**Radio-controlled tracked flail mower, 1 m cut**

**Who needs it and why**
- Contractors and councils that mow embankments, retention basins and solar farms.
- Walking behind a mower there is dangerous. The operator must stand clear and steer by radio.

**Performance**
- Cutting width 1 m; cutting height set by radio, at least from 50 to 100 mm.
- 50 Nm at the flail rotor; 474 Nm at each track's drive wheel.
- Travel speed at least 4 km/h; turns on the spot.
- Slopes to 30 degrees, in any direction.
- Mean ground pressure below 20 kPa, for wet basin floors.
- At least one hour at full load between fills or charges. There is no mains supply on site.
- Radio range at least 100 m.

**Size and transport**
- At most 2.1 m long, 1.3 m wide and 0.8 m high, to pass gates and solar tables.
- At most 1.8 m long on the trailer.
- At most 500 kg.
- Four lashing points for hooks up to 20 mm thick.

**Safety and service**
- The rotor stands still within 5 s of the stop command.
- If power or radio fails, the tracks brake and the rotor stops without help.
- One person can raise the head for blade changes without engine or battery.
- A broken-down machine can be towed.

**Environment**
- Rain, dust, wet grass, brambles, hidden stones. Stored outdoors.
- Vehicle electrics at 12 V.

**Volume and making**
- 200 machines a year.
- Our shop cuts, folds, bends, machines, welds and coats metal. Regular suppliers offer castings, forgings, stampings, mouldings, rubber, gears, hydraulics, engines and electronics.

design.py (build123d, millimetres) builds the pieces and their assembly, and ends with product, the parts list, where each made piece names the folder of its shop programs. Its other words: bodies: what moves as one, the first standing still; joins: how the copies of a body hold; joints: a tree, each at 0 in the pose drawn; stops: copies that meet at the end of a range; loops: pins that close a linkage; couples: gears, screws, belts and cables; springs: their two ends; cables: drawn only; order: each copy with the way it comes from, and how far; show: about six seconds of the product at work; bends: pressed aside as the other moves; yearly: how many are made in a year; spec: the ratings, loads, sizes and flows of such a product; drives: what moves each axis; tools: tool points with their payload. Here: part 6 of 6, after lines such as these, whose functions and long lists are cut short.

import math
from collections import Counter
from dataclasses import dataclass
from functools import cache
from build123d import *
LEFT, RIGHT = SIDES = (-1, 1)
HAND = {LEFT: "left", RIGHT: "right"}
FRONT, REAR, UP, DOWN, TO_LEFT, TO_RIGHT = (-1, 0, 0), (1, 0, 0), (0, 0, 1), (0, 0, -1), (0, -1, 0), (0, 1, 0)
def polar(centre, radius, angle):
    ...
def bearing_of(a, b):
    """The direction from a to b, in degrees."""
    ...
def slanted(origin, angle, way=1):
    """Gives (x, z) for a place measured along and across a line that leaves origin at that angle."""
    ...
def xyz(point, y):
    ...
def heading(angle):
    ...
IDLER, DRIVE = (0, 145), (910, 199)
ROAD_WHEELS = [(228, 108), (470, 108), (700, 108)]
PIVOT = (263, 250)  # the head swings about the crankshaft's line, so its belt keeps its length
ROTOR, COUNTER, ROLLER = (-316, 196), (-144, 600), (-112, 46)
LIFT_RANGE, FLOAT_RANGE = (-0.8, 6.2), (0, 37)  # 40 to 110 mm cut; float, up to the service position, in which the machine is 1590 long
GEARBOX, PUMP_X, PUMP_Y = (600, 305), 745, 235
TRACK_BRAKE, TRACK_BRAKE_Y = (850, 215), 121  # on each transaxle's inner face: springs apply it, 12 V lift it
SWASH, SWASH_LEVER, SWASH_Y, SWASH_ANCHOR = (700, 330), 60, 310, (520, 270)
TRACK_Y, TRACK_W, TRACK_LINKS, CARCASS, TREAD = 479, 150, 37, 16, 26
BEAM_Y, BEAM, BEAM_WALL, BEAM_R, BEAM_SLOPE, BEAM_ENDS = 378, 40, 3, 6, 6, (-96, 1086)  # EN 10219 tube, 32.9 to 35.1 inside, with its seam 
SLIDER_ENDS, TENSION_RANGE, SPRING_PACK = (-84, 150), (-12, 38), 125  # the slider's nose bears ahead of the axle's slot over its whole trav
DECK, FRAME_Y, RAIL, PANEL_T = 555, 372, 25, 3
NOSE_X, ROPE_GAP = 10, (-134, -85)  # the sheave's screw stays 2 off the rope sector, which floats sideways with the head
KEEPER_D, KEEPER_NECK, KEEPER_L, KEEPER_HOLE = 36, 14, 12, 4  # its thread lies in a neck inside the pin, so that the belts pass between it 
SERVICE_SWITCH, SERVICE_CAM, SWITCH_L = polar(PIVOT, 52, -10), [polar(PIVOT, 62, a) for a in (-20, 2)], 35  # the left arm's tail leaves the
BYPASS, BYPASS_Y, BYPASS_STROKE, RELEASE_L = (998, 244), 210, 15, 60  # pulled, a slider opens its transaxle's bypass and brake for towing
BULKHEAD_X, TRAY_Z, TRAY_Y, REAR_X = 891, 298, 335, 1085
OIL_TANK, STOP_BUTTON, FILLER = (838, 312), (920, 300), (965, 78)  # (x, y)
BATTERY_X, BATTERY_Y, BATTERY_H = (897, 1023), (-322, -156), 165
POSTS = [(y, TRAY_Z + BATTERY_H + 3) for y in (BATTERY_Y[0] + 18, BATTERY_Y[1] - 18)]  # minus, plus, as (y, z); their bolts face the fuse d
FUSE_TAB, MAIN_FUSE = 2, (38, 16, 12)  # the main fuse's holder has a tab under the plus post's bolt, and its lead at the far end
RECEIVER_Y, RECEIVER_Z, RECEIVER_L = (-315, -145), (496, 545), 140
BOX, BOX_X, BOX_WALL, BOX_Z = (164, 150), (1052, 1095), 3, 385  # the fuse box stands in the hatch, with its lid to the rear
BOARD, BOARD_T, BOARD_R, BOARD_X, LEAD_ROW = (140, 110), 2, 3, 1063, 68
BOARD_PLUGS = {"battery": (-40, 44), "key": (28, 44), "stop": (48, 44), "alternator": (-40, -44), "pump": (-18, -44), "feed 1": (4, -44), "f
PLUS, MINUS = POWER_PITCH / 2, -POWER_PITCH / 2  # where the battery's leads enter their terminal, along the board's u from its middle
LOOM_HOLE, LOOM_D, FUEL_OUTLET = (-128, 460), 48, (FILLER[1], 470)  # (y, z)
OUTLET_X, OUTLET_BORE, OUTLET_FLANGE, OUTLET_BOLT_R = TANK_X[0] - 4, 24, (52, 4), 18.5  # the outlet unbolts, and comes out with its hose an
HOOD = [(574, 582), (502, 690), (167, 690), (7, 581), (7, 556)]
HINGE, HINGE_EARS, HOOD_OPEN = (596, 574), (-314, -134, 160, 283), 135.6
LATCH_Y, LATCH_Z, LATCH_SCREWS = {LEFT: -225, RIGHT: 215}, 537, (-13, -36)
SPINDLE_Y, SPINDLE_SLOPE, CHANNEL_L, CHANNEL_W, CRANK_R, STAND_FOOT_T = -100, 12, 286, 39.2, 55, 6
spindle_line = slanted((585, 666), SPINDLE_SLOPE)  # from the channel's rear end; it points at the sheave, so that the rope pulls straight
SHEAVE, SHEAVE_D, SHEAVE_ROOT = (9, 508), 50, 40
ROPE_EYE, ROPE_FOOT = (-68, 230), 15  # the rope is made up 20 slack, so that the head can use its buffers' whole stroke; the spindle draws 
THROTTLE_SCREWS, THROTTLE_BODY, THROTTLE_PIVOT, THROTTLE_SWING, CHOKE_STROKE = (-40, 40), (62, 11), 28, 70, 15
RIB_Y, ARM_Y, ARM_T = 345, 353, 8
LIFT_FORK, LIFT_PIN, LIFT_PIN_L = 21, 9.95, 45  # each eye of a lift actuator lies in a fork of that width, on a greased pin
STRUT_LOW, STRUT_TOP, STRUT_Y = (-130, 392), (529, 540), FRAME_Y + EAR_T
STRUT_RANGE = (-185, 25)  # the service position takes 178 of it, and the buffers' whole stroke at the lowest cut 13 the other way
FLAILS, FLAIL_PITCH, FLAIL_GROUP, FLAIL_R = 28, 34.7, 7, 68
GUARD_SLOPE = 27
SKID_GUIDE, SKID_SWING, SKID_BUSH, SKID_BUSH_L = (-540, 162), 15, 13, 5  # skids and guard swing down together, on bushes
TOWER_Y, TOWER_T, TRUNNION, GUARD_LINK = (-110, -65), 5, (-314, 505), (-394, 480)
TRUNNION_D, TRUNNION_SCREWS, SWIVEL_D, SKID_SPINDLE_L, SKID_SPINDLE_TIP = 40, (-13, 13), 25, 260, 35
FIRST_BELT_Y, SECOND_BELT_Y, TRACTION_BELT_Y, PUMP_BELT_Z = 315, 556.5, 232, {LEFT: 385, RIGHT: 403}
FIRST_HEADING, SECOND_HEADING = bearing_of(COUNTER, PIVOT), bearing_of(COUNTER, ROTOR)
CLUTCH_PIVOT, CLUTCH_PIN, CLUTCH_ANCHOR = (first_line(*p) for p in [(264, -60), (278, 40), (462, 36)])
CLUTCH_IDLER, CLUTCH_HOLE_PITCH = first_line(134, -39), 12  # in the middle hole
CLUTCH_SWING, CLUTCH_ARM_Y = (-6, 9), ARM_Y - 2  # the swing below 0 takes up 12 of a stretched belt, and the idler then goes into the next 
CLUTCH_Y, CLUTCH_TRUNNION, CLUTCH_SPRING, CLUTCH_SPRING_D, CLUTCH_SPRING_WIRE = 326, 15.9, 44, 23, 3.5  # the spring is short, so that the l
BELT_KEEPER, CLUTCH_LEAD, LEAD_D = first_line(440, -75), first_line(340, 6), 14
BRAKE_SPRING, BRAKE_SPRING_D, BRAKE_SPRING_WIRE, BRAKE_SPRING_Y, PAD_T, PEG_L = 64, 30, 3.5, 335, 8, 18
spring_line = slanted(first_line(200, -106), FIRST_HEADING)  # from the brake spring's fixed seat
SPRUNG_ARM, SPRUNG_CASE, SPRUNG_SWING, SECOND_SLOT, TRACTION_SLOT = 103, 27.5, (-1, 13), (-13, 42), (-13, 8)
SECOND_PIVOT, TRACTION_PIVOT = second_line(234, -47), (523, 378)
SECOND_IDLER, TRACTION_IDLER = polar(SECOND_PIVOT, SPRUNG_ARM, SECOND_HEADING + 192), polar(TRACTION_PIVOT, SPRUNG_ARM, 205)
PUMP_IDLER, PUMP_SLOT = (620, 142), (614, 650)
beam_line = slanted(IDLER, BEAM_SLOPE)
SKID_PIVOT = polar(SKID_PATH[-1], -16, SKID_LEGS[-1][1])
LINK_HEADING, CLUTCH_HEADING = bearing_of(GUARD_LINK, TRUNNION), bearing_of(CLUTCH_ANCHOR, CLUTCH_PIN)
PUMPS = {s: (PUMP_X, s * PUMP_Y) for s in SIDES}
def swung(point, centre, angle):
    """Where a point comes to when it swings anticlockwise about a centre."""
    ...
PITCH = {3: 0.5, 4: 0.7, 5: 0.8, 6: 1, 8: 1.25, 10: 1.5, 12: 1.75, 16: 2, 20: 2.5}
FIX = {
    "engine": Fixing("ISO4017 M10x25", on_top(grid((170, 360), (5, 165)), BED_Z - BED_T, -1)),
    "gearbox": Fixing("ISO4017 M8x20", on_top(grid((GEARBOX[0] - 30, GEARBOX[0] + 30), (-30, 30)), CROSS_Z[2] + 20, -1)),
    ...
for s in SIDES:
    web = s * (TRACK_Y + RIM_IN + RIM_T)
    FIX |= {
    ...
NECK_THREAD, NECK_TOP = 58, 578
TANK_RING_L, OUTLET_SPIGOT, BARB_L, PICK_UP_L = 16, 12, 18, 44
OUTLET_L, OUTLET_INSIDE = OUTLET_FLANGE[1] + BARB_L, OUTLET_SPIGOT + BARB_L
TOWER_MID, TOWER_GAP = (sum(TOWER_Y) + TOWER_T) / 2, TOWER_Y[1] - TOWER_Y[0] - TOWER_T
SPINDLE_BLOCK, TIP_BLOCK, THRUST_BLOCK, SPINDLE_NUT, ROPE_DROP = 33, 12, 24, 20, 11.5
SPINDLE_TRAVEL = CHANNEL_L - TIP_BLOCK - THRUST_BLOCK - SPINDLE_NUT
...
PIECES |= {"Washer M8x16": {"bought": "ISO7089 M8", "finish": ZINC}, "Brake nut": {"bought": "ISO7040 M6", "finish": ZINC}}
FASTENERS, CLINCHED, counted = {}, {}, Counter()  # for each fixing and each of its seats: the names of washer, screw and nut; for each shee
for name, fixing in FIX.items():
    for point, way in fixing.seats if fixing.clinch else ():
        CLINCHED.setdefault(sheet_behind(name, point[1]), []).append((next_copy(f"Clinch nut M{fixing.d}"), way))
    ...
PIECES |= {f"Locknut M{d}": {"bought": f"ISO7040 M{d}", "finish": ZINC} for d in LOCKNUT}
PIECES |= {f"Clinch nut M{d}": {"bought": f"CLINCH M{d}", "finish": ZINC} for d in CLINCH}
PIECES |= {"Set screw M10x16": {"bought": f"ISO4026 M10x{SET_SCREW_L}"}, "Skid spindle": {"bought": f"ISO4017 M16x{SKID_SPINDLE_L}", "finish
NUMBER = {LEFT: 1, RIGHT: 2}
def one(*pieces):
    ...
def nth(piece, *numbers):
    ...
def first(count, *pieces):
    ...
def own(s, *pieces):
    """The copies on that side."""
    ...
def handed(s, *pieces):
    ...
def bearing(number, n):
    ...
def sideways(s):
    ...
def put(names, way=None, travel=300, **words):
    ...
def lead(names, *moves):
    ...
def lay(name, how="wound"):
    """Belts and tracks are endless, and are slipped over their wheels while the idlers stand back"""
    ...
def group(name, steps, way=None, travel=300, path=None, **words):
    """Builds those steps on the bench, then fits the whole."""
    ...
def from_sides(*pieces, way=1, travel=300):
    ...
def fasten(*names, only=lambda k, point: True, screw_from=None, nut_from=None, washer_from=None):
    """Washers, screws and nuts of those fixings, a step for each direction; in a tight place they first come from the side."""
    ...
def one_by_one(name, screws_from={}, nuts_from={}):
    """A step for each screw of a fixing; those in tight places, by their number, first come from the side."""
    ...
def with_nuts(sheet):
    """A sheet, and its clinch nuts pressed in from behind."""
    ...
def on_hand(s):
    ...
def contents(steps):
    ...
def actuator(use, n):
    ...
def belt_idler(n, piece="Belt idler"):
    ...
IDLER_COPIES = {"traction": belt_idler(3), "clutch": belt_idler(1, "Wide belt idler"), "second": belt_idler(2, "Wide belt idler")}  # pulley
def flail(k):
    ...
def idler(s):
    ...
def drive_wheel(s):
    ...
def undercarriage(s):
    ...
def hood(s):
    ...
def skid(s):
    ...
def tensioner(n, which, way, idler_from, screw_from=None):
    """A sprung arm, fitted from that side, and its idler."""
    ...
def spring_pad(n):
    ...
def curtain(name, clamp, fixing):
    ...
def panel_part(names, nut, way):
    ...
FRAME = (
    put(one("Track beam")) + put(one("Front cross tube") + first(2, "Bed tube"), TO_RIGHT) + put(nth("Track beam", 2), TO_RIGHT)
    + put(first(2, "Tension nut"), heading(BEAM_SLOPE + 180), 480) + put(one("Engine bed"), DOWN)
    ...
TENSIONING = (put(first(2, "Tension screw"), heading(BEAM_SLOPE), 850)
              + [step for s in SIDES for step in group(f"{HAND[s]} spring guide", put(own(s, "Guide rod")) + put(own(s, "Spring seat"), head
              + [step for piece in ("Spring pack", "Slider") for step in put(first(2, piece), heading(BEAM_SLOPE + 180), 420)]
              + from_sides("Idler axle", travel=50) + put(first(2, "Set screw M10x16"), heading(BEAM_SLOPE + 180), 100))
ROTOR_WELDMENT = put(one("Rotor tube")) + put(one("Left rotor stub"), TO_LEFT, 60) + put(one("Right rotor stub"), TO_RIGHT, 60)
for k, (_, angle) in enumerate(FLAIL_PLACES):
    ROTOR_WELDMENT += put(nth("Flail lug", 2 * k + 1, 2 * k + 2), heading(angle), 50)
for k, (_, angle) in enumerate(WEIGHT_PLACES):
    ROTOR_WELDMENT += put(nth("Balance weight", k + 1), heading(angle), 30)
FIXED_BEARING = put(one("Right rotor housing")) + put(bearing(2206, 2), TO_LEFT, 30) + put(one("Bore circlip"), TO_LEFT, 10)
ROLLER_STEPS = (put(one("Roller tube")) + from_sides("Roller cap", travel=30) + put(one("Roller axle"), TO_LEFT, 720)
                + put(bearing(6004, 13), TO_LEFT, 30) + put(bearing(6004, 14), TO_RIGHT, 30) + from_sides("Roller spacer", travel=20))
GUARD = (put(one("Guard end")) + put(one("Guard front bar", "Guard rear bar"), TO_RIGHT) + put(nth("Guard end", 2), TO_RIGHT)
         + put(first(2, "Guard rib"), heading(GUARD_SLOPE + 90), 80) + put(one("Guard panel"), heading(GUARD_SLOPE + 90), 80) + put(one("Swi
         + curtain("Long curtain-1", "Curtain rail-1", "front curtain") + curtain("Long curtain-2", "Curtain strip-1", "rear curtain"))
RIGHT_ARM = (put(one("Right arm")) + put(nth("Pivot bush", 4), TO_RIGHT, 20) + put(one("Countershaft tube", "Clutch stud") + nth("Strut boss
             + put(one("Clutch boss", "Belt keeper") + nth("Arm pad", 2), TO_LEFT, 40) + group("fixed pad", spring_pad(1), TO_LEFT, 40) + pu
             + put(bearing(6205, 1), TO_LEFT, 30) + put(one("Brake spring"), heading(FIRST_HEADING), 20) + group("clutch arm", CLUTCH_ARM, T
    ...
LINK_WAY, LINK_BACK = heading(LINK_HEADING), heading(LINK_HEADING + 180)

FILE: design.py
HEAD = (
    put(one("Head shell")) + put(one("Head back"), REAR) + from_sides("Head rib", travel=200) + put(one("Left head side"), TO_LEFT) + put(one("Right head side"), TO_RIGHT)
    + put(one("Left tower cheek", "Right tower cheek"), UP) + put(one("Tower cap"), UP)
    + group("rotor", ROTOR_WELDMENT + [step for k in range(FLAILS) for step in flail(k)] + put(bearing(2206, 1), TO_LEFT, 30), path=[(-4, 0, -8), (0, 0, -400)])
    + put(one("Flange plate"), TO_LEFT) + one_by_one("left flange", nuts_from={0: (15, 0, 0), 1: (-15, 0, 0)}) + fasten("flange foot") + put(one("Left rotor housing"), TO_LEFT, 100) + fasten("housing", only=on_hand(LEFT))
    + group("right arm", RIGHT_ARM, TO_RIGHT, 320) + one_by_one("drive plate", nuts_from={0: (15, 0, 0), 1: (-15, 0, 0), len(FIX["drive plate"].seats) - 1: (-130, -14, -30)}) + group("fixed bearing", FIXED_BEARING, TO_RIGHT, 100) + fasten("housing", only=on_hand(RIGHT))
    + group("left arm", put(one("Left arm")) + put(nth("Pivot bush", 3), TO_LEFT, 20) + put(one("Strut boss"), TO_LEFT, 30) + put(one("Arm pad"), TO_RIGHT, 30), TO_LEFT) + one_by_one("arm")
    + put(one("Rotor spacer"), TO_RIGHT, 70) + put(nth("Key", 4), REAR, 10) + put(one("Rotor pulley"), TO_RIGHT, 60) + fasten("rotor pulley") + lay("Second rotor belt-1") + lay("Second rotor belt-2")
    + group("outer cover", put(one("Outer belt cover")) + put(first(4, "Cover nut block"), TO_LEFT, 30), TO_RIGHT, 100) + one_by_one("outer cover")
    + group("roller", ROLLER_STEPS, DOWN, 100) + fasten("roller") + curtain("Short curtain-1", "Curtain strip-2", "lip curtain")
    + put(nth("Skid bush", 1, 3), TO_LEFT, 20) + put(nth("Skid bush", 2, 4), TO_RIGHT, 20)
    + group("left skid", skid(LEFT), TO_LEFT) + group("right skid", skid(RIGHT), TO_RIGHT) + fasten("skid pivot", "skid guide")
    + group("guard", GUARD, heading(GUARD_SLOPE + 135)) + fasten("guard")
    + put(one("Trunnion"), TO_LEFT, 80) + put(one("Trunnion disc"), TO_LEFT, 20) + put(nth("Trunnion disc", 2), TO_RIGHT, 20) + fasten("trunnion")
    + put(one("Locknut M16"), heading(LINK_HEADING + 90), 100) + put(one("Skid spindle"), LINK_WAY, SKID_SPINDLE_L)
    + lead(nth("Locknut M16", 2), Vector(LINK_BACK) * 25, Vector(LINK_BACK) * 25 + Vector(heading(LINK_HEADING + 90)) * 80)
    + put(one("Rope sector"), TO_RIGHT, 20) + fasten("sector") + put(one("Rope post"), TO_LEFT, 20) + fasten("rope eye")
)
CRADLE = (put(one("Cradle bar")) + from_sides("Cradle lever", travel=30) + put(first(2, "Cradle lug", "Inner cradle lug"), FRONT, 30) + put(first(2, "Cradle sleeve"), UP, 40)
          + from_sides("Pivot bush", travel=20) + put(first(2, "Buffer"), UP, 20) + fasten("buffer"))
INNER_GUARD_STEPS = put(one("Inner belt guard")) + put(first(4, "Guard nut block"), TO_RIGHT, 30)
COWL_STEPS, OFF_PULLEY = put(one("Pulley cowl")) + put(nth("Guard nut block", 5, 6) + one("Cowl tab"), TO_RIGHT, 30), Vector(heading(FIRST_HEADING)) * 95
ENGINE = (put(one("Engine block", "Engine shroud", "Air cleaner", "Crankshaft") + first(2, "Valve cover")) + put(one("Engine traction pulley"), TO_RIGHT, 140)
          + put(one("Crank spacer"), TO_RIGHT, 110) + put(one("Key"), REAR, 10) + put(one("Engine rotor pulley"), TO_RIGHT, 40) + fasten("crank pulley"))
GEARBOX_STEPS = (put(one("Gearbox case", "Gearbox input", "Gearbox output")) + put(one("Gearbox pulley"), TO_RIGHT, 40) + fasten("gearbox pulley")
                 + put(one("Twin pulley"), UP, 50) + fasten("twin pulley"))
TANK = put(one("Tank floor")) + put(one("Tank shell"), UP) + put(one("Tank front"), FRONT) + put(one("Tank back"), REAR) + put(one("Filler neck"), UP) + put(one("Tank ring"), FRONT)
# The hose is clipped to weight and outlet on the bench; the weight then goes in through the tank's ring, and sinks to the floor.
FUEL_FEED = (group("pick-up", put(one("Fuel pick-up")) + put(one("Hose clip"), REAR, 20), path=[(0, 0, FUEL_OUTLET[1] - PICK_UP.position.Z), (-150, 0, 0)])
             + group("outlet", put(one("Tank outlet")) + put(one("O-ring"), REAR, 30) + put(nth("Hose clip", 2), REAR, 20), FRONT, 60) + fasten("tank outlet"))
TO_CRANK, TO_TIP = heading(SPINDLE_SLOPE), heading(SPINDLE_SLOPE + 180)
SPINDLE = (put(one("Spindle channel")) + put(one("Tip block"), TO_TIP, 20)
           + group("spindle", put(one("Spindle")) + put(one("Spindle collar"), TO_CRANK, 40) + put(one("Crank arm"), TO_CRANK, 20) + put(one("Crank handle"), TO_CRANK, 20)
                   + put(one("Thrust block"), TO_TIP, 300) + put(one("Spindle nut"), TO_TIP, 60), TO_CRANK, 300) + fasten("spindle tip"))

FUSE_BOX = put(one("Fuse box")) + put(one("Fuse board"), REAR, 50) + fasten("board") + put(one("Fuse box lid"), REAR, 20) + fasten("box lid")
REAR_DECK = (put(one("Rear deck")) + put(one("Trough front"), UP, 40) + group("trough back", with_nuts("Trough back-1") + put(one("Drain pipe"), REAR, 20), REAR, 20)
             + panel_part(one("Stop button"), "Panel nut M22-1", UP))
CONSOLE_STEPS = (put(one("Console")) + panel_part(one("Key switch"), "Panel nut M22-2", CONSOLE_FACE) + panel_part(one("Hour meter"), "Panel nut M36-3", CONSOLE_FACE)
                 + panel_part(one("Warning lamp"), "Panel nut M12-1", UP) + panel_part(one("Choke guide", "Choke knob"), "Panel nut M12-2", CONSOLE_FACE)
                 + put(one("Throttle plate", "Throttle lever"), CONSOLE_FACE, 60) + fasten("throttle"))
GRILLE = put(one("Grille deck")) + put(one("Grille brace"), DOWN, 20) + fasten("grille brace") + [step for s in SIDES for step in panel_part(own(s, "Oil tank", "Oil cap"), f"Panel nut M36-{NUMBER[s]}", UP)]

ORDER = (
    FRAME + TENSIONING + group("gearbox", GEARBOX_STEPS, path=[(-300, 0, 0), (0, 0, 450)]) + fasten("gearbox")
    + [step for s in SIDES for step in put(handed(s, "transaxle", "pump input") + own(s, "Drive axle", "Swash lever", "Bypass plunger"), DOWN, 450)] + fasten("transaxle")
    + put(first(2, "Release slider"), REAR, 30) + put(first(2, "Ball knob"), REAR, 30)
    + put(one("Service switch"), TO_LEFT, 50) + put(one("Switch nut"), TO_RIGHT, 20) + put(nth("Switch nut", 2), TO_LEFT, 30)
    + put(one("Long idler post", "Idler post"), DOWN, 60) + put(belt_idler(1), FRONT, 150) + put(belt_idler(2), FRONT, 150) + fasten("left pump idler", "right pump idler", screw_from=(100, 0, 0), nut_from=(-150, 0, -20))
    + lay("Pump belt-1") + lay("Pump belt-2") + put(actuator("Servo", 1), DOWN) + put(actuator("Servo", 2), DOWN)
    + fasten("swash anchor", "left swash pin", "right swash pin") + put(one("Fuel pump"), FRONT, 30) + fasten("fuel pump")
    + group("engine", ENGINE, path=[(0, -85, 0), (0, 0, 500)]) + fasten("engine")
    + lead(one("Silencer", "Silencer jacket"), (0, 40, 0), (-10, 0, 0), (0, -40, 300)) + fasten("silencer", "silencer stay") + tensioner(1, "traction", TO_LEFT, UP, (100, 0, 0)) + lay("Traction belt-1")
    + lead(one("Traction belt guard"), (0, 0, 72), (-10, 0, 7), (0, 0, 31), (-80, 0, 80), (0, 0, 310)) + fasten("traction guard") + lead(one("Air duct"), (0, 15, 0), (0, 0, 450)) + fasten("duct", screw_from=(0, -250, 350)) + fasten("duct lip")
    + put(one("Apron"), DOWN) + put(one("Apron strip"), DOWN) + fasten("apron") + put(one("Lift bracket"), TO_LEFT, 100) + put(one("Right lift bracket"), TO_RIGHT, 100) + fasten("lift bracket", "right lift bracket")
    + lead(one("Sheave"), (0, 21, 0), (-80, 0, 0)) + fasten("sheave", "prop bolt")
    + group("cradle", CRADLE, FRONT, 400) + group("head", HEAD, path=[(0, 0, 200), (-12, 0, 0), (0, 0, 500)]) + put(first(2, "Thrust washer"), UP, 60) + from_sides("Pivot pin", travel=50) + fasten("pivot pin")
    + [step for s in SIDES for step in lead(nth("Thrust washer", 2 + NUMBER[s]), (0, -2 * s, 0), (0, 0, -200))]
    + [step for s in SIDES for step in lead(own(s, "Pivot keeper"), (0, -s * (KEEPER_L + 1), 0), (0, 0, -200))] + fasten("pivot keeper")
    + [step for s in SIDES for step in lead(actuator("Lift", NUMBER[s]), (-25, 0, 0), (0, -s * 48, 0), (-55, 0, 500)) + put(nth("Lift pin", NUMBER[s], NUMBER[s] + 2), sideways(-s), LIFT_PIN_L)]
    + fasten("lift anchor", washer_from=(0, 0, 8)) + fasten("lift pin", washer_from=(0, 0, -8))
    + lay("First rotor belt-1") + lay("First rotor belt-2") + group("inner guard", INNER_GUARD_STEPS, path=[xyz(slanted((0, 0), FIRST_HEADING)(along, 3), 0) for along in (0, -600)]) + one_by_one("inner guard")
    + group("pulley cowl", COWL_STEPS, path=[OFF_PULLEY, Vector(DOWN) * 400]) + one_by_one("pulley cowl") + fasten("cowl tab")
    + [step for s in SIDES for step in lead(own(s, "Strut body", "Strut rod"), (0, s * 25, 0), (300, 0, 400))] + fasten("strut top", "strut low")
    + from_sides("Side cover") + fasten("side cover") + undercarriage(LEFT) + undercarriage(RIGHT)
    + put(one("Grommet"), REAR) + group("tank", TANK + FUEL_FEED, REAR) + fasten("tank")
    + put(nth("Hose clip", 3, 5), FRONT, BARB_L) + lead(nth("Hose clip", 4), (0, 0, BARB_L), (-40, 0, 0)) + put(nth("Hose clip", 6), TO_LEFT, BARB_L)
    + put(one("Battery"), REAR) + put(one("Battery strap"), REAR) + fasten("strap foot", "strap tab") + put(one("Receiver"), REAR) + fasten("receiver")
    + group("rear deck", REAR_DECK, UP) + fasten("rear deck") + put(one("Filler seal"), UP, 60) + put(one("Filler cap"), UP, 40)
    + group("rear wall", with_nuts("Rear wall-1"), REAR) + fasten("rear wall", "trough") + put(one("Main fuse"), REAR, 100) + fasten("plus post", "minus post")
    + group("fuse box", FUSE_BOX, REAR, 60) + fasten("fuse box") + group("fuse door", put(one("Fuse door")) + put(first(4, "Door sleeve"), FRONT, 30), REAR, 60) + fasten("fuse door")
    + put(one("Service door"), REAR) + fasten("service door")
    + group("rear bar", put(one("Rear bar")) + from_sides("Rear bracket", travel=80) + from_sides("Rear eye ring", way=-1, travel=20) + from_sides("Tube plug", travel=20), UP) + fasten("rear bar") + put(one("Bumper"), TO_LEFT) + fasten("bumper front", nut_from=(0, 120, 60)) + fasten("bumper rear")
    + group("stand", put(one("Stand foot")) + put(first(2, "Stand cheek"), UP), UP) + fasten("spindle stand", nut_from=(150, 0, -20))
    + group("console", CONSOLE_STEPS, UP) + fasten("console", nut_from=(150, 0, -12)) + group("grille", GRILLE, UP) + fasten("grille front", nut_from=(-60, 0, 0)) + fasten("grille") + group("hand spindle", SPINDLE, UP) + fasten("channel")
    + group("left hood", hood(LEFT), UP) + group("right hood", hood(RIGHT), UP) + put(one("Hinge rod"), TO_LEFT, 640) + fasten("hinge rod")
    + [step for s in SIDES for step in put(own(s, "Latch base", "Latch lever", "Latch grip", "Latch bail"), FRONT, 40)] + fasten("latch")
)


# ================================================================ Joins
def joined(how, a, *others):
    return [[a, b, how] for names in others for b in ([names] if isinstance(names, str) else names)]


def weld(a, *others):
    return joined("weld", a, *others)


JOINS = (
    weld("Bed tube-1", "Engine bed-1", first(2, "Front post")) + weld("Bed tube-2", one("Engine bed", "Gearbox plate", "Traction idler plate", "Silencer stay"), first(2, "Swash lug"))
    + weld("Left diagonal-1", one("Front post", "Main post")) + weld("Right diagonal-1", own(RIGHT, "Track beam", "Main post"))
    + weld("Front brace-1", one("Left nose tube", "Right nose tube", "Sheave lug"), first(2, "Front post")) + weld("Deck tube-1", first(4, "Hinge ear"), first(2, "Pump idler bracket", "Deck sleeve"), first(4, "Small deck sleeve"))
    + weld("Front cross tube-1", first(5, "Apron sleeve")) + weld("Tray-1", first(2, "Battery stop")) + weld("Sheave lug-1", first(2, "Rope keeper")) + weld("Right nose tube-1", "Prop lug-1")
    + weld("Head back-1", first(2, "Head rib"), one("Head shell", "Left head side", "Right head side")) + weld("Head shell-1", first(2, "Head rib"), one("Left head side", "Right head side", "Left tower cheek", "Right tower cheek")) + weld("Tower cap-1", one("Left tower cheek", "Right tower cheek"))
    + weld("Rotor tube-1", one("Left rotor stub", "Right rotor stub"), first(2 * FLAILS, "Flail lug"), first(4, "Balance weight")) + weld("Roller tube-1", first(2, "Roller cap"))
    + weld("Guard front bar-1", first(2, "Guard end", "Guard rib"), "Guard panel-1") + weld("Guard rear bar-1", first(2, "Guard end", "Guard rib"), "Guard panel-1")
    + weld("Left arm-1", one("Strut boss", "Arm pad")) + weld("Right arm-1", "Strut boss-2", "Arm pad-2", one("Clutch boss", "Clutch stud"), "Belt keeper-1", "Countershaft tube-1", "Spring pad-1") + weld("Drive plate-1", "Countershaft tube-1")
    + weld("Cradle bar-1", first(2, "Cradle lever", "Cradle lug", "Inner cradle lug", "Cradle sleeve")) + weld("Clutch arm-1", one("Clutch hub", "Brake lever"), "Spring pad-2")
    + weld("Outer belt cover-1", first(4, "Cover nut block")) + weld("Inner belt guard-1", first(4, "Guard nut block")) + weld("Pulley cowl-1", nth("Guard nut block", 5, 6), "Cowl tab-1")
    + weld("Rear deck-1", one("Trough front", "Trough back")) + weld("Trough back-1", "Drain pipe-1") + weld("Fuse door-1", first(4, "Door sleeve")) + joined("rests", "Fuel pick-up-1", "Tank floor-1")
    + weld("Tank shell-1", one("Tank floor", "Filler neck", "Tank front", "Tank back")) + weld("Tank floor-1", one("Tank front", "Tank back")) + weld("Tank front-1", "Tank ring-1")
    + weld("Rear bar-1", first(2, "Rear bracket")) + weld("Stand foot-1", first(2, "Stand cheek")) + weld("Spindle channel-1", "Tip block-1") + weld("Crank arm-1", one("Spindle", "Spindle collar"))
    + joined("press", "Rear bar-1", first(2, "Tube plug")) + joined("press", "Countershaft tube-1", "Bearing 6205 outer-1") + joined("press", "Countershaft-1", "Bearing 6205 inner-2")
    + joined("press", "Left rotor stub-1", "Bearing 2206 inner-1") + joined("press", "Right rotor housing-1", "Bearing 2206 outer-2")
)
for s, n in NUMBER.items():
    beam, rail, nose, panel = *own(s, "Track beam"), *handed(s, "top rail", "nose tube", "side panel")
    JOINS += (
        weld(beam, "Front cross tube-1", first(2, "Bed tube"), own(s, "Main post", "Transaxle plate", "Pivot lug", "Bogie plate", "Tension nut"), panel)
        + weld(f"Front post-{n}", nth("Post sleeve", 2 * n - 1, 2 * n), own(s, "Lift ear")) + weld(nose, own(s, "Front post", "Latch plate"), rail) + weld(rail, own(s, "Main post", "Strut lug"), "Deck tube-1") + weld(panel, own(s, "Main post"), "Tray-1")
        + weld(f"Bogie plate-{n}", nth("Outrigger", *range(4 * n - 3, 4 * n + 1))) + weld(f"Skid plate-{n}", own(s, "Skid runner", "Skid tube")) + weld(f"Skid tube-{n}", own(s, "Skid runner", "Skid cap"))
        + weld(f"Drive hub-{n}", own(s, "Sprocket")) + joined("press", f"Cradle lever-{n}", own(s, "Pivot bush")) + joined("press", f"Pivot bush-{n + 2}", handed(s, "arm"))
        + joined("press", f"Idler hub-{n}", nth("Bearing 6204 outer", 2 * n - 1, 2 * n)) + joined("press", f"Outboard housing-{n}", own(s, "Bearing 6005 outer"))
        + joined("press", f"Roller cap-{n}", f"Bearing 6004 outer-{12 + n}") + weld(f"Spring seat-{n}", own(s, "Guide rod")) + weld(f"Spring pad-{n}", own(s, "Spring peg"))
        + weld(f"Rear bracket-{n}", own(s, "Rear eye ring")) + joined("stake", f"Eye ring-{n}", own(s, "Guard end"))
    )
for sheet, nuts in CLINCHED.items():
    JOINS += joined("press", sheet, [nut for nut, _ in nuts])
for n in range(1, 7):
    JOINS += weld(f"Road wheel hub-{n}", nth("Road wheel rim", 2 * n - 1, 2 * n)) + joined("press", f"Road wheel hub-{n}", nth("Bearing 6004 outer", 2 * n - 1, 2 * n))


# ================================================================ Bodies and joints
BODIES, JOINTS, LOOPS = {"frame": []}, [], []
CRANK_RANGE = 360 * SPINDLE_TRAVEL / PITCH[12]


def joint(name, on, names, at, axis=TO_RIGHT, kind="hinge", **words):
    """A body, with the screws that are fixed in it, and the joint of the same name that carries it."""
    BODIES[name] = names + [copy for key, fixing in FIX.items() if fixing.body == name for parts in FASTENERS[key] for copy in parts if copy and copy not in names]
    JOINTS.append({"name": name, "type": kind, "on": on, "moves": name, "at": at, "axis": axis} | words)


def telescope(name, on, case, rod, to, a, b, y, stroke):
    """An actuator or a strut, pinned at a and b."""
    joint(name, on, case, xyz(a, y))
    joint(f"{name} rod", name, rod, xyz(b, y), heading(bearing_of(a, b)), "slide", range=stroke)
    LOOPS.append({"between": [f"{name} rod", to], "at": xyz(b, y), "axis": TO_RIGHT})


joint("cradle", "frame", contents(CRADLE) + nth("Lift pin", 3, 4), xyz(PIVOT, 0), range=LIFT_RANGE)
joint("head", "cradle", contents(HEAD) + contents(INNER_GUARD_STEPS + COWL_STEPS) + first(2, "First rotor belt"), xyz(PIVOT, 0), range=FLOAT_RANGE)
joint("crankshaft", "frame", one("Crankshaft", "Engine traction pulley", "Crank spacer", "Engine rotor pulley", "Key"), xyz(PIVOT, FIRST_BELT_Y))
joint("gearbox input", "frame", one("Gearbox input", "Gearbox pulley"), xyz(GEARBOX, TRACTION_BELT_Y))
joint("gearbox output", "frame", one("Gearbox output", "Twin pulley"), (GEARBOX[0], 0, PUMP_BELT_Z[LEFT]), UP)
joint("countershaft", "head", one("Countershaft", "Inner counter pulley", "Outer counter pulley") + nth("Key", 2, 3) + first(2, "Bearing 6205 inner"), xyz(COUNTER, ARM_Y))
joint("rotor", "head", contents(ROTOR_WELDMENT) + first(FLAILS, "Flail bush") + first(2, "Bearing 2206 inner") + ["Key-4", "Rotor spacer-1", "Rotor pulley-1"], xyz(ROTOR, 0))
for k, (centre, y, _) in enumerate(FLAIL_AXES):
    for n in (2 * k + 1, 2 * k + 2):
        joint(f"blade {n}", "rotor", nth("Blade", n), xyz(centre, y), slack=True)
joint("roller", "head", one("Roller tube") + first(2, "Roller cap") + nth("Bearing 6004 outer", 13, 14), xyz(ROLLER, 0))
joint("clutch arm", "head", one("Clutch arm", "Clutch hub", "Brake lever", "Clutch idler spacer") + contents(spring_pad(2)) + IDLER_COPIES["clutch"][1:], xyz(CLUTCH_PIVOT, CLUTCH_ARM_Y), TO_LEFT, range=CLUTCH_SWING)
joint("clutch idler", "clutch arm", IDLER_COPIES["clutch"][:1], xyz(CLUTCH_IDLER, FIRST_BELT_Y))
for n, (which, on, pivot, centre, y) in enumerate((("traction", "frame", TRACTION_PIVOT, TRACTION_IDLER, TRACTION_BELT_Y), ("second", "head", SECOND_PIVOT, SECOND_IDLER, SECOND_BELT_Y)), 1):
    joint(f"{which} belt arm", on, nth("Belt tensioner arm", n) + IDLER_COPIES[which][1:], xyz(pivot, y), TO_LEFT, range=SPRUNG_SWING, holds_by=nth("Belt tensioner arm", n) + nth("Belt tensioner case", n))
    joint(f"{which} belt idler", f"{which} belt arm", IDLER_COPIES[which][:1], xyz(centre, y))
# The skids are wound down with the head raised, so that they clear the ground.
joint("skid frame", "head", contents(skid(LEFT) + skid(RIGHT) + GUARD), xyz(SKID_PIVOT, 0), TO_LEFT, range=(0, SKID_SWING), after={"cradle": LIFT_RANGE[1]}, holds_by=one("Skid spindle", "Trunnion"))
BODIES["skid frame"].remove("Swivel-1")
joint("trunnion", "head", one("Trunnion") + first(2, "Trunnion disc"), xyz(TRUNNION, TOWER_MID))
SKID_TRAVEL = math.dist(TRUNNION, swung(GUARD_LINK, SKID_PIVOT, SKID_SWING)) - math.dist(TRUNNION, GUARD_LINK)
joint("skid spindle", "trunnion", one("Skid spindle") + first(2, "Locknut M16"), xyz(TRUNNION, TOWER_MID), LINK_BACK, "screw", pitch=PITCH[16], range=(0, 360 * SKID_TRAVEL / PITCH[16]), after={"cradle": LIFT_RANGE[1]})
joint("swivel", "skid spindle", one("Swivel"), xyz(GUARD_LINK, TOWER_MID), LINK_BACK)
LOOPS.append({"between": ["swivel", "skid frame"], "at": xyz(GUARD_LINK, TOWER_MID), "axis": TO_RIGHT})
joint("hand crank", "frame", one("Spindle", "Spindle collar", "Crank arm", "Crank handle"), xyz(spindle_line(0), SPINDLE_Y), TO_TIP, range=(0, CRANK_RANGE), after={"cradle": 0})
joint("spindle nut", "frame", one("Spindle nut"), xyz(spindle_line(TIP_BLOCK - CHANNEL_L), SPINDLE_Y), TO_CRANK, "slide", range=(0, SPINDLE_TRAVEL))
joint("sheave", "frame", one("Sheave"), xyz(SHEAVE, ROPE_GAP[0] + 10))
joint("throttle", "frame", one("Throttle lever"), tuple((THROTTLE * Pos(0, 0, -THROTTLE_PIVOT)).position), range=(0, THROTTLE_SWING), holds_by=one("Throttle lever", "Throttle plate"))
joint("choke", "frame", one("Choke knob"), tuple(CHOKE.position), CONSOLE_FACE, "slide", range=(0, CHOKE_STROKE), holds_by=one("Choke knob", "Choke guide"))
STOPS = [{"joint": "head", "at": 0, "between": one("Arm pad", "Buffer")}, {"joint": "spindle nut", "at": 0, "between": one("Spindle nut", "Tip block")},
         {"joint": "spindle nut", "at": SPINDLE_TRAVEL, "between": one("Spindle nut", "Thrust block")},
         {"joint": "clutch arm", "at": CLUTCH_SWING[1], "between": one("Brake lever", "Brake nut")},
         *[{"joint": "skid frame", "at": at, "between": ["Skid plate-1", "Skid bush-3"]} for at in (0, SKID_SWING)]]
COUPLES = [
    {"follows": "countershaft", "drive": "crankshaft", "between": one("Inner counter pulley", "Engine rotor pulley"), "belt": "First rotor belt-1"},
    {"follows": "rotor", "drive": "countershaft", "between": one("Rotor pulley", "Outer counter pulley"), "belt": "Second rotor belt-1"},
    {"follows": "clutch idler", "drive": "countershaft", "between": ["Wide belt idler-1", "Inner counter pulley-1"], "belt": "First rotor belt-1", "crossed": True},
    {"follows": "second belt idler", "drive": "countershaft", "between": ["Wide belt idler-2", "Outer counter pulley-1"], "belt": "Second rotor belt-1", "crossed": True},
    {"follows": "traction belt idler", "drive": "crankshaft", "between": ["Belt idler-3", "Engine traction pulley-1"], "belt": "Traction belt-1", "crossed": True},
    {"follows": "gearbox input", "drive": "crankshaft", "between": one("Gearbox pulley", "Engine traction pulley"), "belt": "Traction belt-1"},
    {"follows": "gearbox output", "drive": "gearbox input", "ratio": 1, "between": one("Gearbox output", "Gearbox input"), "unit": True},
    {"follows": "spindle nut", "drive": "hand crank", "ratio": PITCH[12] / 360, "between": one("Spindle nut", "Spindle")},
    {"follows": "head", "drive": "spindle nut", "ratio": FLOAT_RANGE[1] / SPINDLE_TRAVEL, "cable": True},  # the rope lifts the head from the frame, not from the cradle, takes up its slack first, and hangs slack as the head floats
]
DRIVES = [
    {"joint": "crankshaft", "by": one("Engine block", "Crankshaft"), "rated": 41, "peak": 46, "speed": 21600},
    {"joint": "cradle", "by": one("Lift actuator housing", "Lift actuator rod"), "rated": 1500, "peak": 1540, "speed": 0.65, "brake": True},  # both actuators together
    {"joint": "clutch arm", "by": one("Clutch actuator housing", "Clutch actuator rod"), "rated": 54, "peak": 57, "speed": 7},
]
SPRINGS = [{"copy": "Brake spring-1", "from": ["head", xyz(spring_line(0), BRAKE_SPRING_Y)], "to": ["clutch arm", xyz(spring_line(BRAKE_SPRING), BRAKE_SPRING_Y)]}]
for s, n in NUMBER.items():
    hand, y, latch_y = HAND[s], s * TRACK_Y, LATCH_Y[s]
    joint(f"{hand} pump", "frame", handed(s, "pump input"), (*PUMPS[s], PUMP_BELT_Z[s]), UP)
    joint(f"{hand} pump idler", "frame", own(s, "Belt idler"), (PUMP_IDLER[0], s * PUMP_IDLER[1], PUMP_BELT_Z[s]), UP)
    joint(f"{hand} swash lever", "frame", own(s, "Swash lever"), xyz(SWASH, s * SWASH_Y), range=(-18, 18))
    joint(f"{hand} release", "frame", own(s, "Bypass plunger", "Release slider", "Ball knob"), xyz(BYPASS, s * BYPASS_Y), REAR, "slide", range=(0, BYPASS_STROKE),
          holds_by=own(s, "Bypass plunger") + handed(s, "transaxle"))
    joint(f"{hand} drive wheel", "frame", contents(drive_wheel(s)) + own(s, "Drive axle", "Drive axle spacer", "Bearing 6005 inner"), xyz(DRIVE, y))
    joint(f"{hand} tensioner", "frame", own(s, "Slider", "Idler axle", "Set screw M10x16", "Idler inner spacer") + nth("Bearing 6204 inner", 2 * n - 1, 2 * n),
          xyz(IDLER, s * BEAM_Y), heading(BEAM_SLOPE), "slide", range=TENSION_RANGE)  # the springs give 13 of it, the tension screw the rest
    joint(f"{hand} idler", f"{hand} tensioner", [name for name in contents(idler(s)) if "inner" not in name], xyz(IDLER, y))
    COUPLES += [{"follows": f"{hand} pump", "drive": "gearbox output", "between": handed(s, "pump input") + one("Twin pulley"), "belt": f"Pump belt-{n}"},
                {"follows": f"{hand} pump idler", "drive": "gearbox output", "between": own(s, "Belt idler") + one("Twin pulley"), "belt": f"Pump belt-{n}", "crossed": True},
                {"follows": f"{hand} idler", "drive": f"{hand} drive wheel", "between": [f"Idler rim-{2 * n}", f"Sprocket-{n}"], "belt": f"Track-{n}"}]
    for k, centre in enumerate(ROAD_WHEELS):
        m = 2 * k + n
        joint(f"{hand} road wheel {k + 1}", "frame", nth("Road wheel hub", m) + nth("Road wheel rim", 2 * m - 1, 2 * m) + nth("Bearing 6004 outer", 2 * m - 1, 2 * m), xyz(centre, y))
        COUPLES.append({"follows": f"{hand} road wheel {k + 1}", "drive": f"{hand} drive wheel", "between": [f"Road wheel rim-{2 * m}", f"Drive rim-{2 * n}"], "belt": f"Track-{n}"})
    telescope(f"{hand} strut", "frame", own(s, "Strut rod"), own(s, "Strut body"), "head", STRUT_TOP, STRUT_LOW, s * (STRUT_Y + 10), STRUT_RANGE)
    joint(f"{hand} latch", "frame", own(s, "Latch lever", "Latch grip"), (HOOD[-1][0] - LATCH_PIVOT[1], latch_y, LATCH_Z), range=(0, 90), holds_by=own(s, "Latch bail", "Latch catch"), after={f"{hand} bail": 90})
    joint(f"{hand} bail", f"{hand} latch", own(s, "Latch bail"), (HOOD[-1][0] - BAIL_PIVOT[1], latch_y, LATCH_Z + BAIL_PIVOT[0]), TO_LEFT, range=(0, 90), holds_by="hand")
    joint(f"{hand} hood", "frame", contents(hood(s)), xyz(HINGE, latch_y), range=(0, HOOD_OPEN), after={f"{hand} bail": 90, f"{hand} latch": 60})
    STOPS += [{"joint": f"{hand} hood", "at": 0, "between": [f"Hood frame-{2 * n}", *handed(s, "nose tube")]},
              {"joint": f"{hand} hood", "at": HOOD_OPEN, "between": handed(s, "hood top") + one("Grille deck")}]
    STOPS += [{"joint": f"{hand} tensioner", "at": at, "between": own(s, "Idler axle", "Track beam")} for at in TENSION_RANGE]
    SPRINGS.append({"copy": f"Spring pack-{n}", "from": ["frame", xyz(beam_line(SLIDER_ENDS[1] + SPRING_PACK), s * BEAM_Y)], "to": [f"{hand} tensioner", xyz(beam_line(SLIDER_ENDS[1]), s * BEAM_Y)]})
    DRIVES += [{"joint": f"{hand} drive wheel", "by": handed(s, "transaxle") + own(s, "Drive axle"), "rated": 310, "peak": 474, "speed": 480, "brake": True},
               {"joint": f"{hand} swash lever", "by": own(s, "Servo actuator housing", "Servo actuator rod"), "rated": 22, "peak": 24, "speed": 38}]
SPRING_LINK = one("Clutch trunnion", "Clutch spring", "Clutch spring guide")
for (name, (use, a, b, y)), n, on, to in zip(ACTUATORS.items(), (1, 2, 1, 2, 1), ["frame"] * 4 + ["head"], ("cradle", "cradle", "left swash lever", "right swash lever", "clutch arm")):
    drawn_out = math.dist(a, b) - ACTUATOR_CLOSED[use]
    telescope(name, on, actuator(use, n)[:2], actuator(use, n)[2:] + SPRING_LINK * (use == "Clutch"), to, a, b, y, (-drawn_out, STROKE - drawn_out))
elsewhere = {name for body, names in BODIES.items() if body != "head" for name in names}
BODIES["head"] = [name for name in BODIES["head"] if name not in elsewhere]

# ================================================================ Cables
def cable(d, finish, *stretches):
    """Straight runs with a bend at each corner. stretches: each a body's name, then the corners that are tied to it."""
    marks = [(body, Vector(p)) for body, *points in stretches for p in points]
    runs = [b - a for (_, a), (_, b) in zip(marks, marks[1:])]
    through = [(*marks[0], runs[0])]
    for (body, corner), before, after in zip(marks[1:], runs, runs[1:]):
        reach = min(7 * d, 0.47 * before.length, 0.47 * after.length)
        through += [(body, corner - before.normalized() * reach, before), (body, corner + after.normalized() * reach, after)]
    return {"d": d, "finish": finish, "through": [[body, tuple(p), tuple(way.normalized())] for body, p, way in through + [(*marks[-1], runs[-1])]]}


def in_loom(lane, *points):
    """A cable's points in the loom, which has a lane for each."""
    u, v = polar((0, 0), 14.5, 40 * lane) if lane < 9 else polar((0, 0), 5, 120 * lane) if lane < 12 else polar((0, 0), 9 * (lane < 15), 120 * lane + 60)
    return [(x + v * (x < BULKHEAD_X - 20), y + u, z + v) for x, y, z in points]


def plug(name, pole=0):
    """A lead's way from a terminal of the fuse board out through the floor of the box."""
    u, v = BOARD_PLUGS[name]
    return [tuple((BOARD_PLACE * Pos(u + pole, math.copysign(out, v), z)).position) for out, z in ((abs(v) + 2, BOARD_T + 6), (LEAD_ROW, BOARD_T + 6), (LEAD_ROW, -33))]


def receiver_socket(k):
    x = BULKHEAD_X + 45 + 10 * k
    return [(x, RECEIVER_Y[1], 530), (x, RECEIVER_Y[1] + 18, 516)]


def motor_lead(name):
    use, *place = ACTUATORS[name]
    offset, _, length = MOTORS[use]
    return [tuple((pointing(*place) * Pos(-offset, 0, GEARCASE[1] + length + z)).position) for z in (18, 0)]


def behind(place, depth):
    return [tuple((place * Pos(0, 0, -depth - z)).position) for z in (10, 0)]


def hose_end(k, out):
    """A fuel hose's way off barb k, from so far out to its end."""
    return [tuple((BARBS[k] * Pos(0, 0, z)).position) for z in (out, 2)]


def over_pivot(fixed, moving):
    """One lead of two stretches, with a free loop between them."""
    return fixed | {"through": fixed["through"] + moving["through"]}


BULKHEAD = [(BULKHEAD_X + 24, *LOOM_HOLE), (BULKHEAD_X - 12, *LOOM_HOLE)]
DOWNWARD = BULKHEAD + [(856, -118, 425), (845, -75, 300), (790, -62, 256), (690, -70, 252)]
TRUNK = {LEFT: DOWNWARD + [(610, -140, 250), (540, -240, 246)], RIGHT: DOWNWARD[:-1] + [(690, 40, 180), (600, 150, 150), (520, 290, 150)]}
TO_CONSOLE = [(850, -110, 480), (730, -30, 525)]
TERMINALS = [(BATTERY_X[1] - 9, y, z + 7) for y, z in POSTS]  # minus, plus
FUSED, BRAKES = (BATTERY_X[1] + MAIN_FUSE[2] / 2, POSTS[1][0] - MAIN_FUSE[0], POSTS[1][1] - MAIN_FUSE[1] / 2), {s: xyz(TRACK_BRAKE, s * TRACK_BRAKE_Y) for s in SIDES}
ROPE_Y, RED, IGNITION = ROPE_GAP[0] + 10, "red rubber", (408, -60, 302)  # the terminal that earths the ignition, on the engine's shroud
# Rail 1, 12 V from the 30 Ah battery: the starter, 120 A, by its own pair of cables; the fuse board through the main fuse, 30 A, on the
#   plus post, by a pair of 6 mm2. The board's power terminals take 41 A and 6 mm2.
# Rail 2, 12 V 20 A from the engine's alternator and regulator: charges rail 1 through F2, 25 A.
# Rail 3, 12 V, 21 A at most, behind the board's 30 A relay, whose coil is fed through F1, 10 A, the key switch, the stop button's first
#   NC contact and a diode, so that it stays open on a reversed battery: F3, 10 A, for the fuel pump, 1 A; F4 to F6, 25 A each, to the
#   receiver. The stop button or the key drops all four.
# Second channel, without relay or supply: the stop button's NO contact and the key's magneto contact each earth the ignition by a lead of
#   their own. The button's second NC contact opens the receiver's stop input, which also reports a relay that has stayed closed.
# The fuel pump is fed from F3 through a relay of the receiver, which closes while the starter runs, and then only while the radio link
#   holds and the engine's lead brings ignition pulses and oil pressure: a stop, a stall or a roll-over stops the pump and shuts its valve.
# The receiver's five bridges drive the lift actuators, 2 x 3 A, the swash actuators, 2 x 3 A, and the clutch actuator, 3 A; each cable
#   has the motor's two cores, and three more for its position sensor, by which the receiver keeps the two lift actuators in step.
#   Their limit switches are set to the ends of the cutting height's range. The receiver's relays work lamp, starter solenoid, ignition
#   and the two track brakes, 2 x 2 A, which it lifts only while a stick is off centre. The hour meter counts the ignition's pulses.
# Without supply or radio the ignition is earthed, and springs do the rest: they apply both track brakes, return both swash levers
#   to neutral, and throw out the clutch and brake the rotor.
# The service switch, 10 mA, feeds an input of the receiver: the clutch engages only while the head is down, and drops once it has been up for 2 s.
CABLES = [
    cable(8, RED, ("frame", TERMINALS[1], (995, -164, 485), (950, -132, 472), *in_loom(0, *TRUNK[RIGHT][:-1], (500, 285, 150)), (440, 285, 150), (400, 208, 150), (138, 208, 150), (138, 170, 205), (138, 125, 215))),
    cable(8, RUBBER, ("frame", TERMINALS[0], (990, -285, 485), (960, -180, 484), (940, -135, 474), *in_loom(1, *DOWNWARD, (560, -80, 250)), (440, -10, 240), (361, 10, 230))),
    cable(5, RED, ("frame", FUSED, (1030, FUSED[1], BOX_Z - BOARD_PLUGS["battery"][0] - PLUS), *plug("battery", PLUS)[::-1])),
    cable(5, RUBBER, ("frame", TERMINALS[0], (1020, -292, 484), (1036, -270, 470), (1031, -250, 440), (1030, -200, 436), *plug("battery", MINUS)[::-1])),
    *[cable(6, RED, ("frame", *plug(f"feed {k}"), (1030, -328 - 7 * k, 403 - 22 * k), (1036, -328 - 7 * k, 480), (1052, -250 - 18 * k, 512), (BULKHEAD_X + PANEL_T + RECEIVER_L, -250 - 18 * k, 512))) for k in (1, 2, 3)],
    cable(6, RUBBER, ("frame", *plug("alternator"), (1031, -265, 402), (1038, -136, 392), (1005, -133, 420), (950, -128, 440), *in_loom(2, *DOWNWARD, (560, -80, 250)), (440, 10, 255), (361, 40, 250))),
    cable(4, RUBBER, ("frame", *plug("pump"), (1031, -270, 376), (1040, -140, 378), (1010, -122, 400), (960, -116, 440), (930, -116, 490), *receiver_socket(-1)[::-1])),
    cable(4, RUBBER, ("frame", *receiver_socket(-2), *in_loom(3, *DOWNWARD[:3]), (862, -30, 372), (865, 6, 366))),
    cable(5, RUBBER, ("frame", *plug("stop"), (1030, -125, 337), (1044, -118, 470), (1000, -118, 521), (920, -90, 521), (915, 268, 521), (918, 282, 500), *behind(STOP, 34))),
    cable(4, RUBBER, ("frame", *receiver_socket(-3), (907, -90, 521), (907, 268, 521), (910, 282, 500), *behind(STOP * Pos(-6, 0, 0), 34))),
    cable(4, RUBBER, ("frame", *behind(STOP * Pos(6, 0, 0), 34)[::-1], (926, 282, 500), (926, 268, 521), (928, -118, 521), (935, -120, 470), *in_loom(15, *DOWNWARD, (560, -80, 262)), (450, -60, 285), IGNITION)),
    cable(4, RUBBER, ("frame", behind(KEY_SWITCH * Pos(6, 0, 0), 36)[1], (500, 112, 552), (455, 60, 540), (452, -50, 470), (452, -66, 320), (IGNITION[0], IGNITION[1] - 6, IGNITION[2]))),
    cable(5, RUBBER, ("frame", (THROTTLE * Pos(20, 0, -24)).position, (470, 68, 590), (420, 72, 560), (380, 98, 490), (323, 98, 460))),  # Bowden cables to governor and choke
    cable(5, RUBBER, ("frame", *behind(CHOKE, 30)[::-1], (470, 36, 556), (400, 40, 500), (323, 40, 458))),
    cable(5, RUBBER, ("frame", *plug("key"), (1030, -132, 357), (1030, -128, 460), (950, -120, 462), *in_loom(4, *BULKHEAD, *TO_CONSOLE), (690, 0, 535), (668, 0, 560), (640, 0, 564),
                      (550, 2, 562), (540, 40, 558), (505, 100, 552), *behind(KEY_SWITCH, 36)[1:])),
    cable(4, RUBBER, ("frame", *receiver_socket(0), *in_loom(5, *BULKHEAD, *TO_CONSOLE), (690, -19, 535), (668, -19, 560), (640, -17, 564), (590, -6, 562), (540, 4, 556), (485, 40, 548), (478, 100, 566), *behind(HOUR_METER, 24))),
    cable(4, RUBBER, ("frame", *receiver_socket(1), *in_loom(6, *BULKHEAD, *TO_CONSOLE), (690, -38, 535), (668, -38, 560), (640, -34, 564), (590, -14, 562), (500, 0, 570), (468, 60, 590), *behind(LAMP, 16))),
    cable(6, RUBBER, ("frame", *receiver_socket(2), *in_loom(7, *TRUNK[LEFT], (430, -300, 236)), (330, -325, 200), (130, -325, 190), (60, -305, 215), (35, -295, 320)),
          ("left lift actuator", *motor_lead("left lift actuator"))),
    cable(6, RUBBER, ("frame", *receiver_socket(3), *in_loom(8, *TRUNK[RIGHT]), (440, 290, 163), (180, 283, 165), (125, 283, 186), (60, 283, 215), (35, 283, 320)),
          ("right lift actuator", *motor_lead("right lift actuator"))),
    cable(6, RUBBER, ("frame", *receiver_socket(4), *in_loom(9, *DOWNWARD), (640, -130, 280), (635, -260, 335)), ("left swash actuator", *motor_lead("left swash actuator"))),
    cable(6, RUBBER, ("frame", *receiver_socket(5), *in_loom(10, *DOWNWARD[:4]), (760, 40, 310), (668, 130, 372), (668, 280, 374)), ("right swash actuator", *motor_lead("right swash actuator"))),
    # The clutch actuator's lead arches over the head's pivot from behind: its two ties come closer as the head rises, so it is never drawn taut.
    over_pivot(cable(6, RUBBER, ("frame", *receiver_socket(6), *in_loom(11, *TRUNK[RIGHT]), (430, 342, 160), (394, 344, 218), (384, 389, 218), (345, 389, 218), (345, 389, 250))),
               cable(6, RUBBER, ("head", xyz(polar(PIVOT, 82, 120), 380), (170, 378, 320), xyz(CLUTCH_LEAD, 392), xyz(CLUTCH_LEAD, CLUTCH_Y)), ("clutch actuator", motor_lead("clutch actuator")[1]))),
    cable(6, RUBBER, ("frame", *receiver_socket(7), *in_loom(12, *DOWNWARD, (560, -80, 256)), (440, 20, 275), (361, 60, 270))),
    cable(4, RUBBER, ("frame", *receiver_socket(8), *in_loom(13, *TRUNK[LEFT]), (430, -292, 246), (365, -385, 232), (345, -425, 238), xyz(SERVICE_SWITCH, -427), xyz(SERVICE_SWITCH, -ARM_Y - ARM_T - 2 - SWITCH_L))),
    cable(5, RUBBER, ("frame", *receiver_socket(9), *in_loom(14, *DOWNWARD[:4]), (850, -80, 215), BRAKES[LEFT])),
    cable(5, RUBBER, ("frame", *[(x, y, z - 14) for x, y, z in BRAKES.values()])),
    cable(11, RUBBER, ("frame", *hose_end(1, 90)[::-1], (1056, FILLER[1], 400), *hose_end(0, 72))),  # fuel
    cable(11, RUBBER, ("frame", *hose_end(2, 56)[::-1], (850, 40, 462), *hose_end(3, 56))),
    cable(11, RUBBER, ("frame", *hose_end(4, 50)[::-1], (650, 90, 348), (540, 80, 348), (470, 4, 370), (410, -8, 465), (350, -30, 462), *hose_end(5, 56))),
    *[cable(12, RUBBER, ("frame", (OIL_TANK[0], s * OIL_TANK[1], DECK - 38), (842, s * 312, 440), (838, s * 290, 370), (PUMP_X + 70, s * 265, 345))) for s in SIDES],  # oil
    *[cable(16, "dark grey rubber", ("frame", (284 - u, 109 + u, 640), (322 - u, 147 + u / 3, 672), (378 - u, 70, 660), (352 - u, 20, 560), (312 - u / 2, 45 + u, 470))) for u in (0, 20)],  # breather hoses
    cable(4, "steel", ("spindle nut", xyz(spindle_line(TIP_BLOCK + 5 - CHANNEL_L, -ROPE_DROP), SPINDLE_Y)), ("frame", xyz(spindle_line(-CHANNEL_L - 10, -ROPE_DROP), SPINDLE_Y), (60, ROPE_Y + 2, 547),
          *[xyz(polar(SHEAVE, SHEAVE_ROOT / 2 + 3, a), ROPE_Y) for a in (112, 134, 156)]), ("head", xyz(polar(ROPE_EYE, 12, 0), ROPE_Y))),  # the hand spindle's wire rope
]

product = {
    "name": "Radio-controlled tracked flail mower",
    "yearly": 200,
    "pieces": PIECES,
    "bodies": BODIES,
    "joins": JOINS,
    "joints": JOINTS,
    "stops": STOPS,
    "loops": LOOPS,
    "couples": COUPLES,
    "springs": SPRINGS,
    "bends": [[belt, IDLER_COPIES[which][0]] for which, belts in (("traction", one("Traction belt")), ("second", first(2, "Second rotor belt")), ("clutch", first(2, "First rotor belt"))) for belt in belts],
    "drives": DRIVES,
    "tools": [{"on": "Rotor tube-1", "at": xyz(ROTOR, 0), "payload_kg": 0}],
    "cables": CABLES,
    "order": ORDER,
    "show": [
        {"move": {"cradle": 6, "left swash lever": 15, "right swash lever": 15}, "seconds": 1},
        {"move": {"cradle": 2, "crankshaft": 1440, "left drive wheel": -360, "right drive wheel": -360}, "seconds": 2, "steady": True},
        {"move": {"cradle": 2, "crankshaft": 2160, "left drive wheel": -180, "right drive wheel": -540, "left swash lever": -15}, "seconds": 1, "steady": True},
        {"move": {"cradle": 0, "clutch arm": CLUTCH_SWING[1], "left swash lever": 0, "right swash lever": 0}, "seconds": 0.5},
        {"move": {"cradle": 0, "hand crank": CRANK_RANGE}, "seconds": 1.5},
    ],
    "spec": {
        "size": [1840, 1150, 690], "grams": 428000, "volts": 12,
        "loads": [{"joint": "rotor", "newton_metres": 50}, *[{"joint": f"{hand} drive wheel", "newton_metres": 474} for hand in HAND.values()]],
        "flows": [{"of": "petrol", "bar": 0, "in": (*FILLER, NECK_TOP - 5), "out": (OUTLET_X - OUTLET_L + 3, *FUEL_OUTLET), "bore": 4}],
    },
}
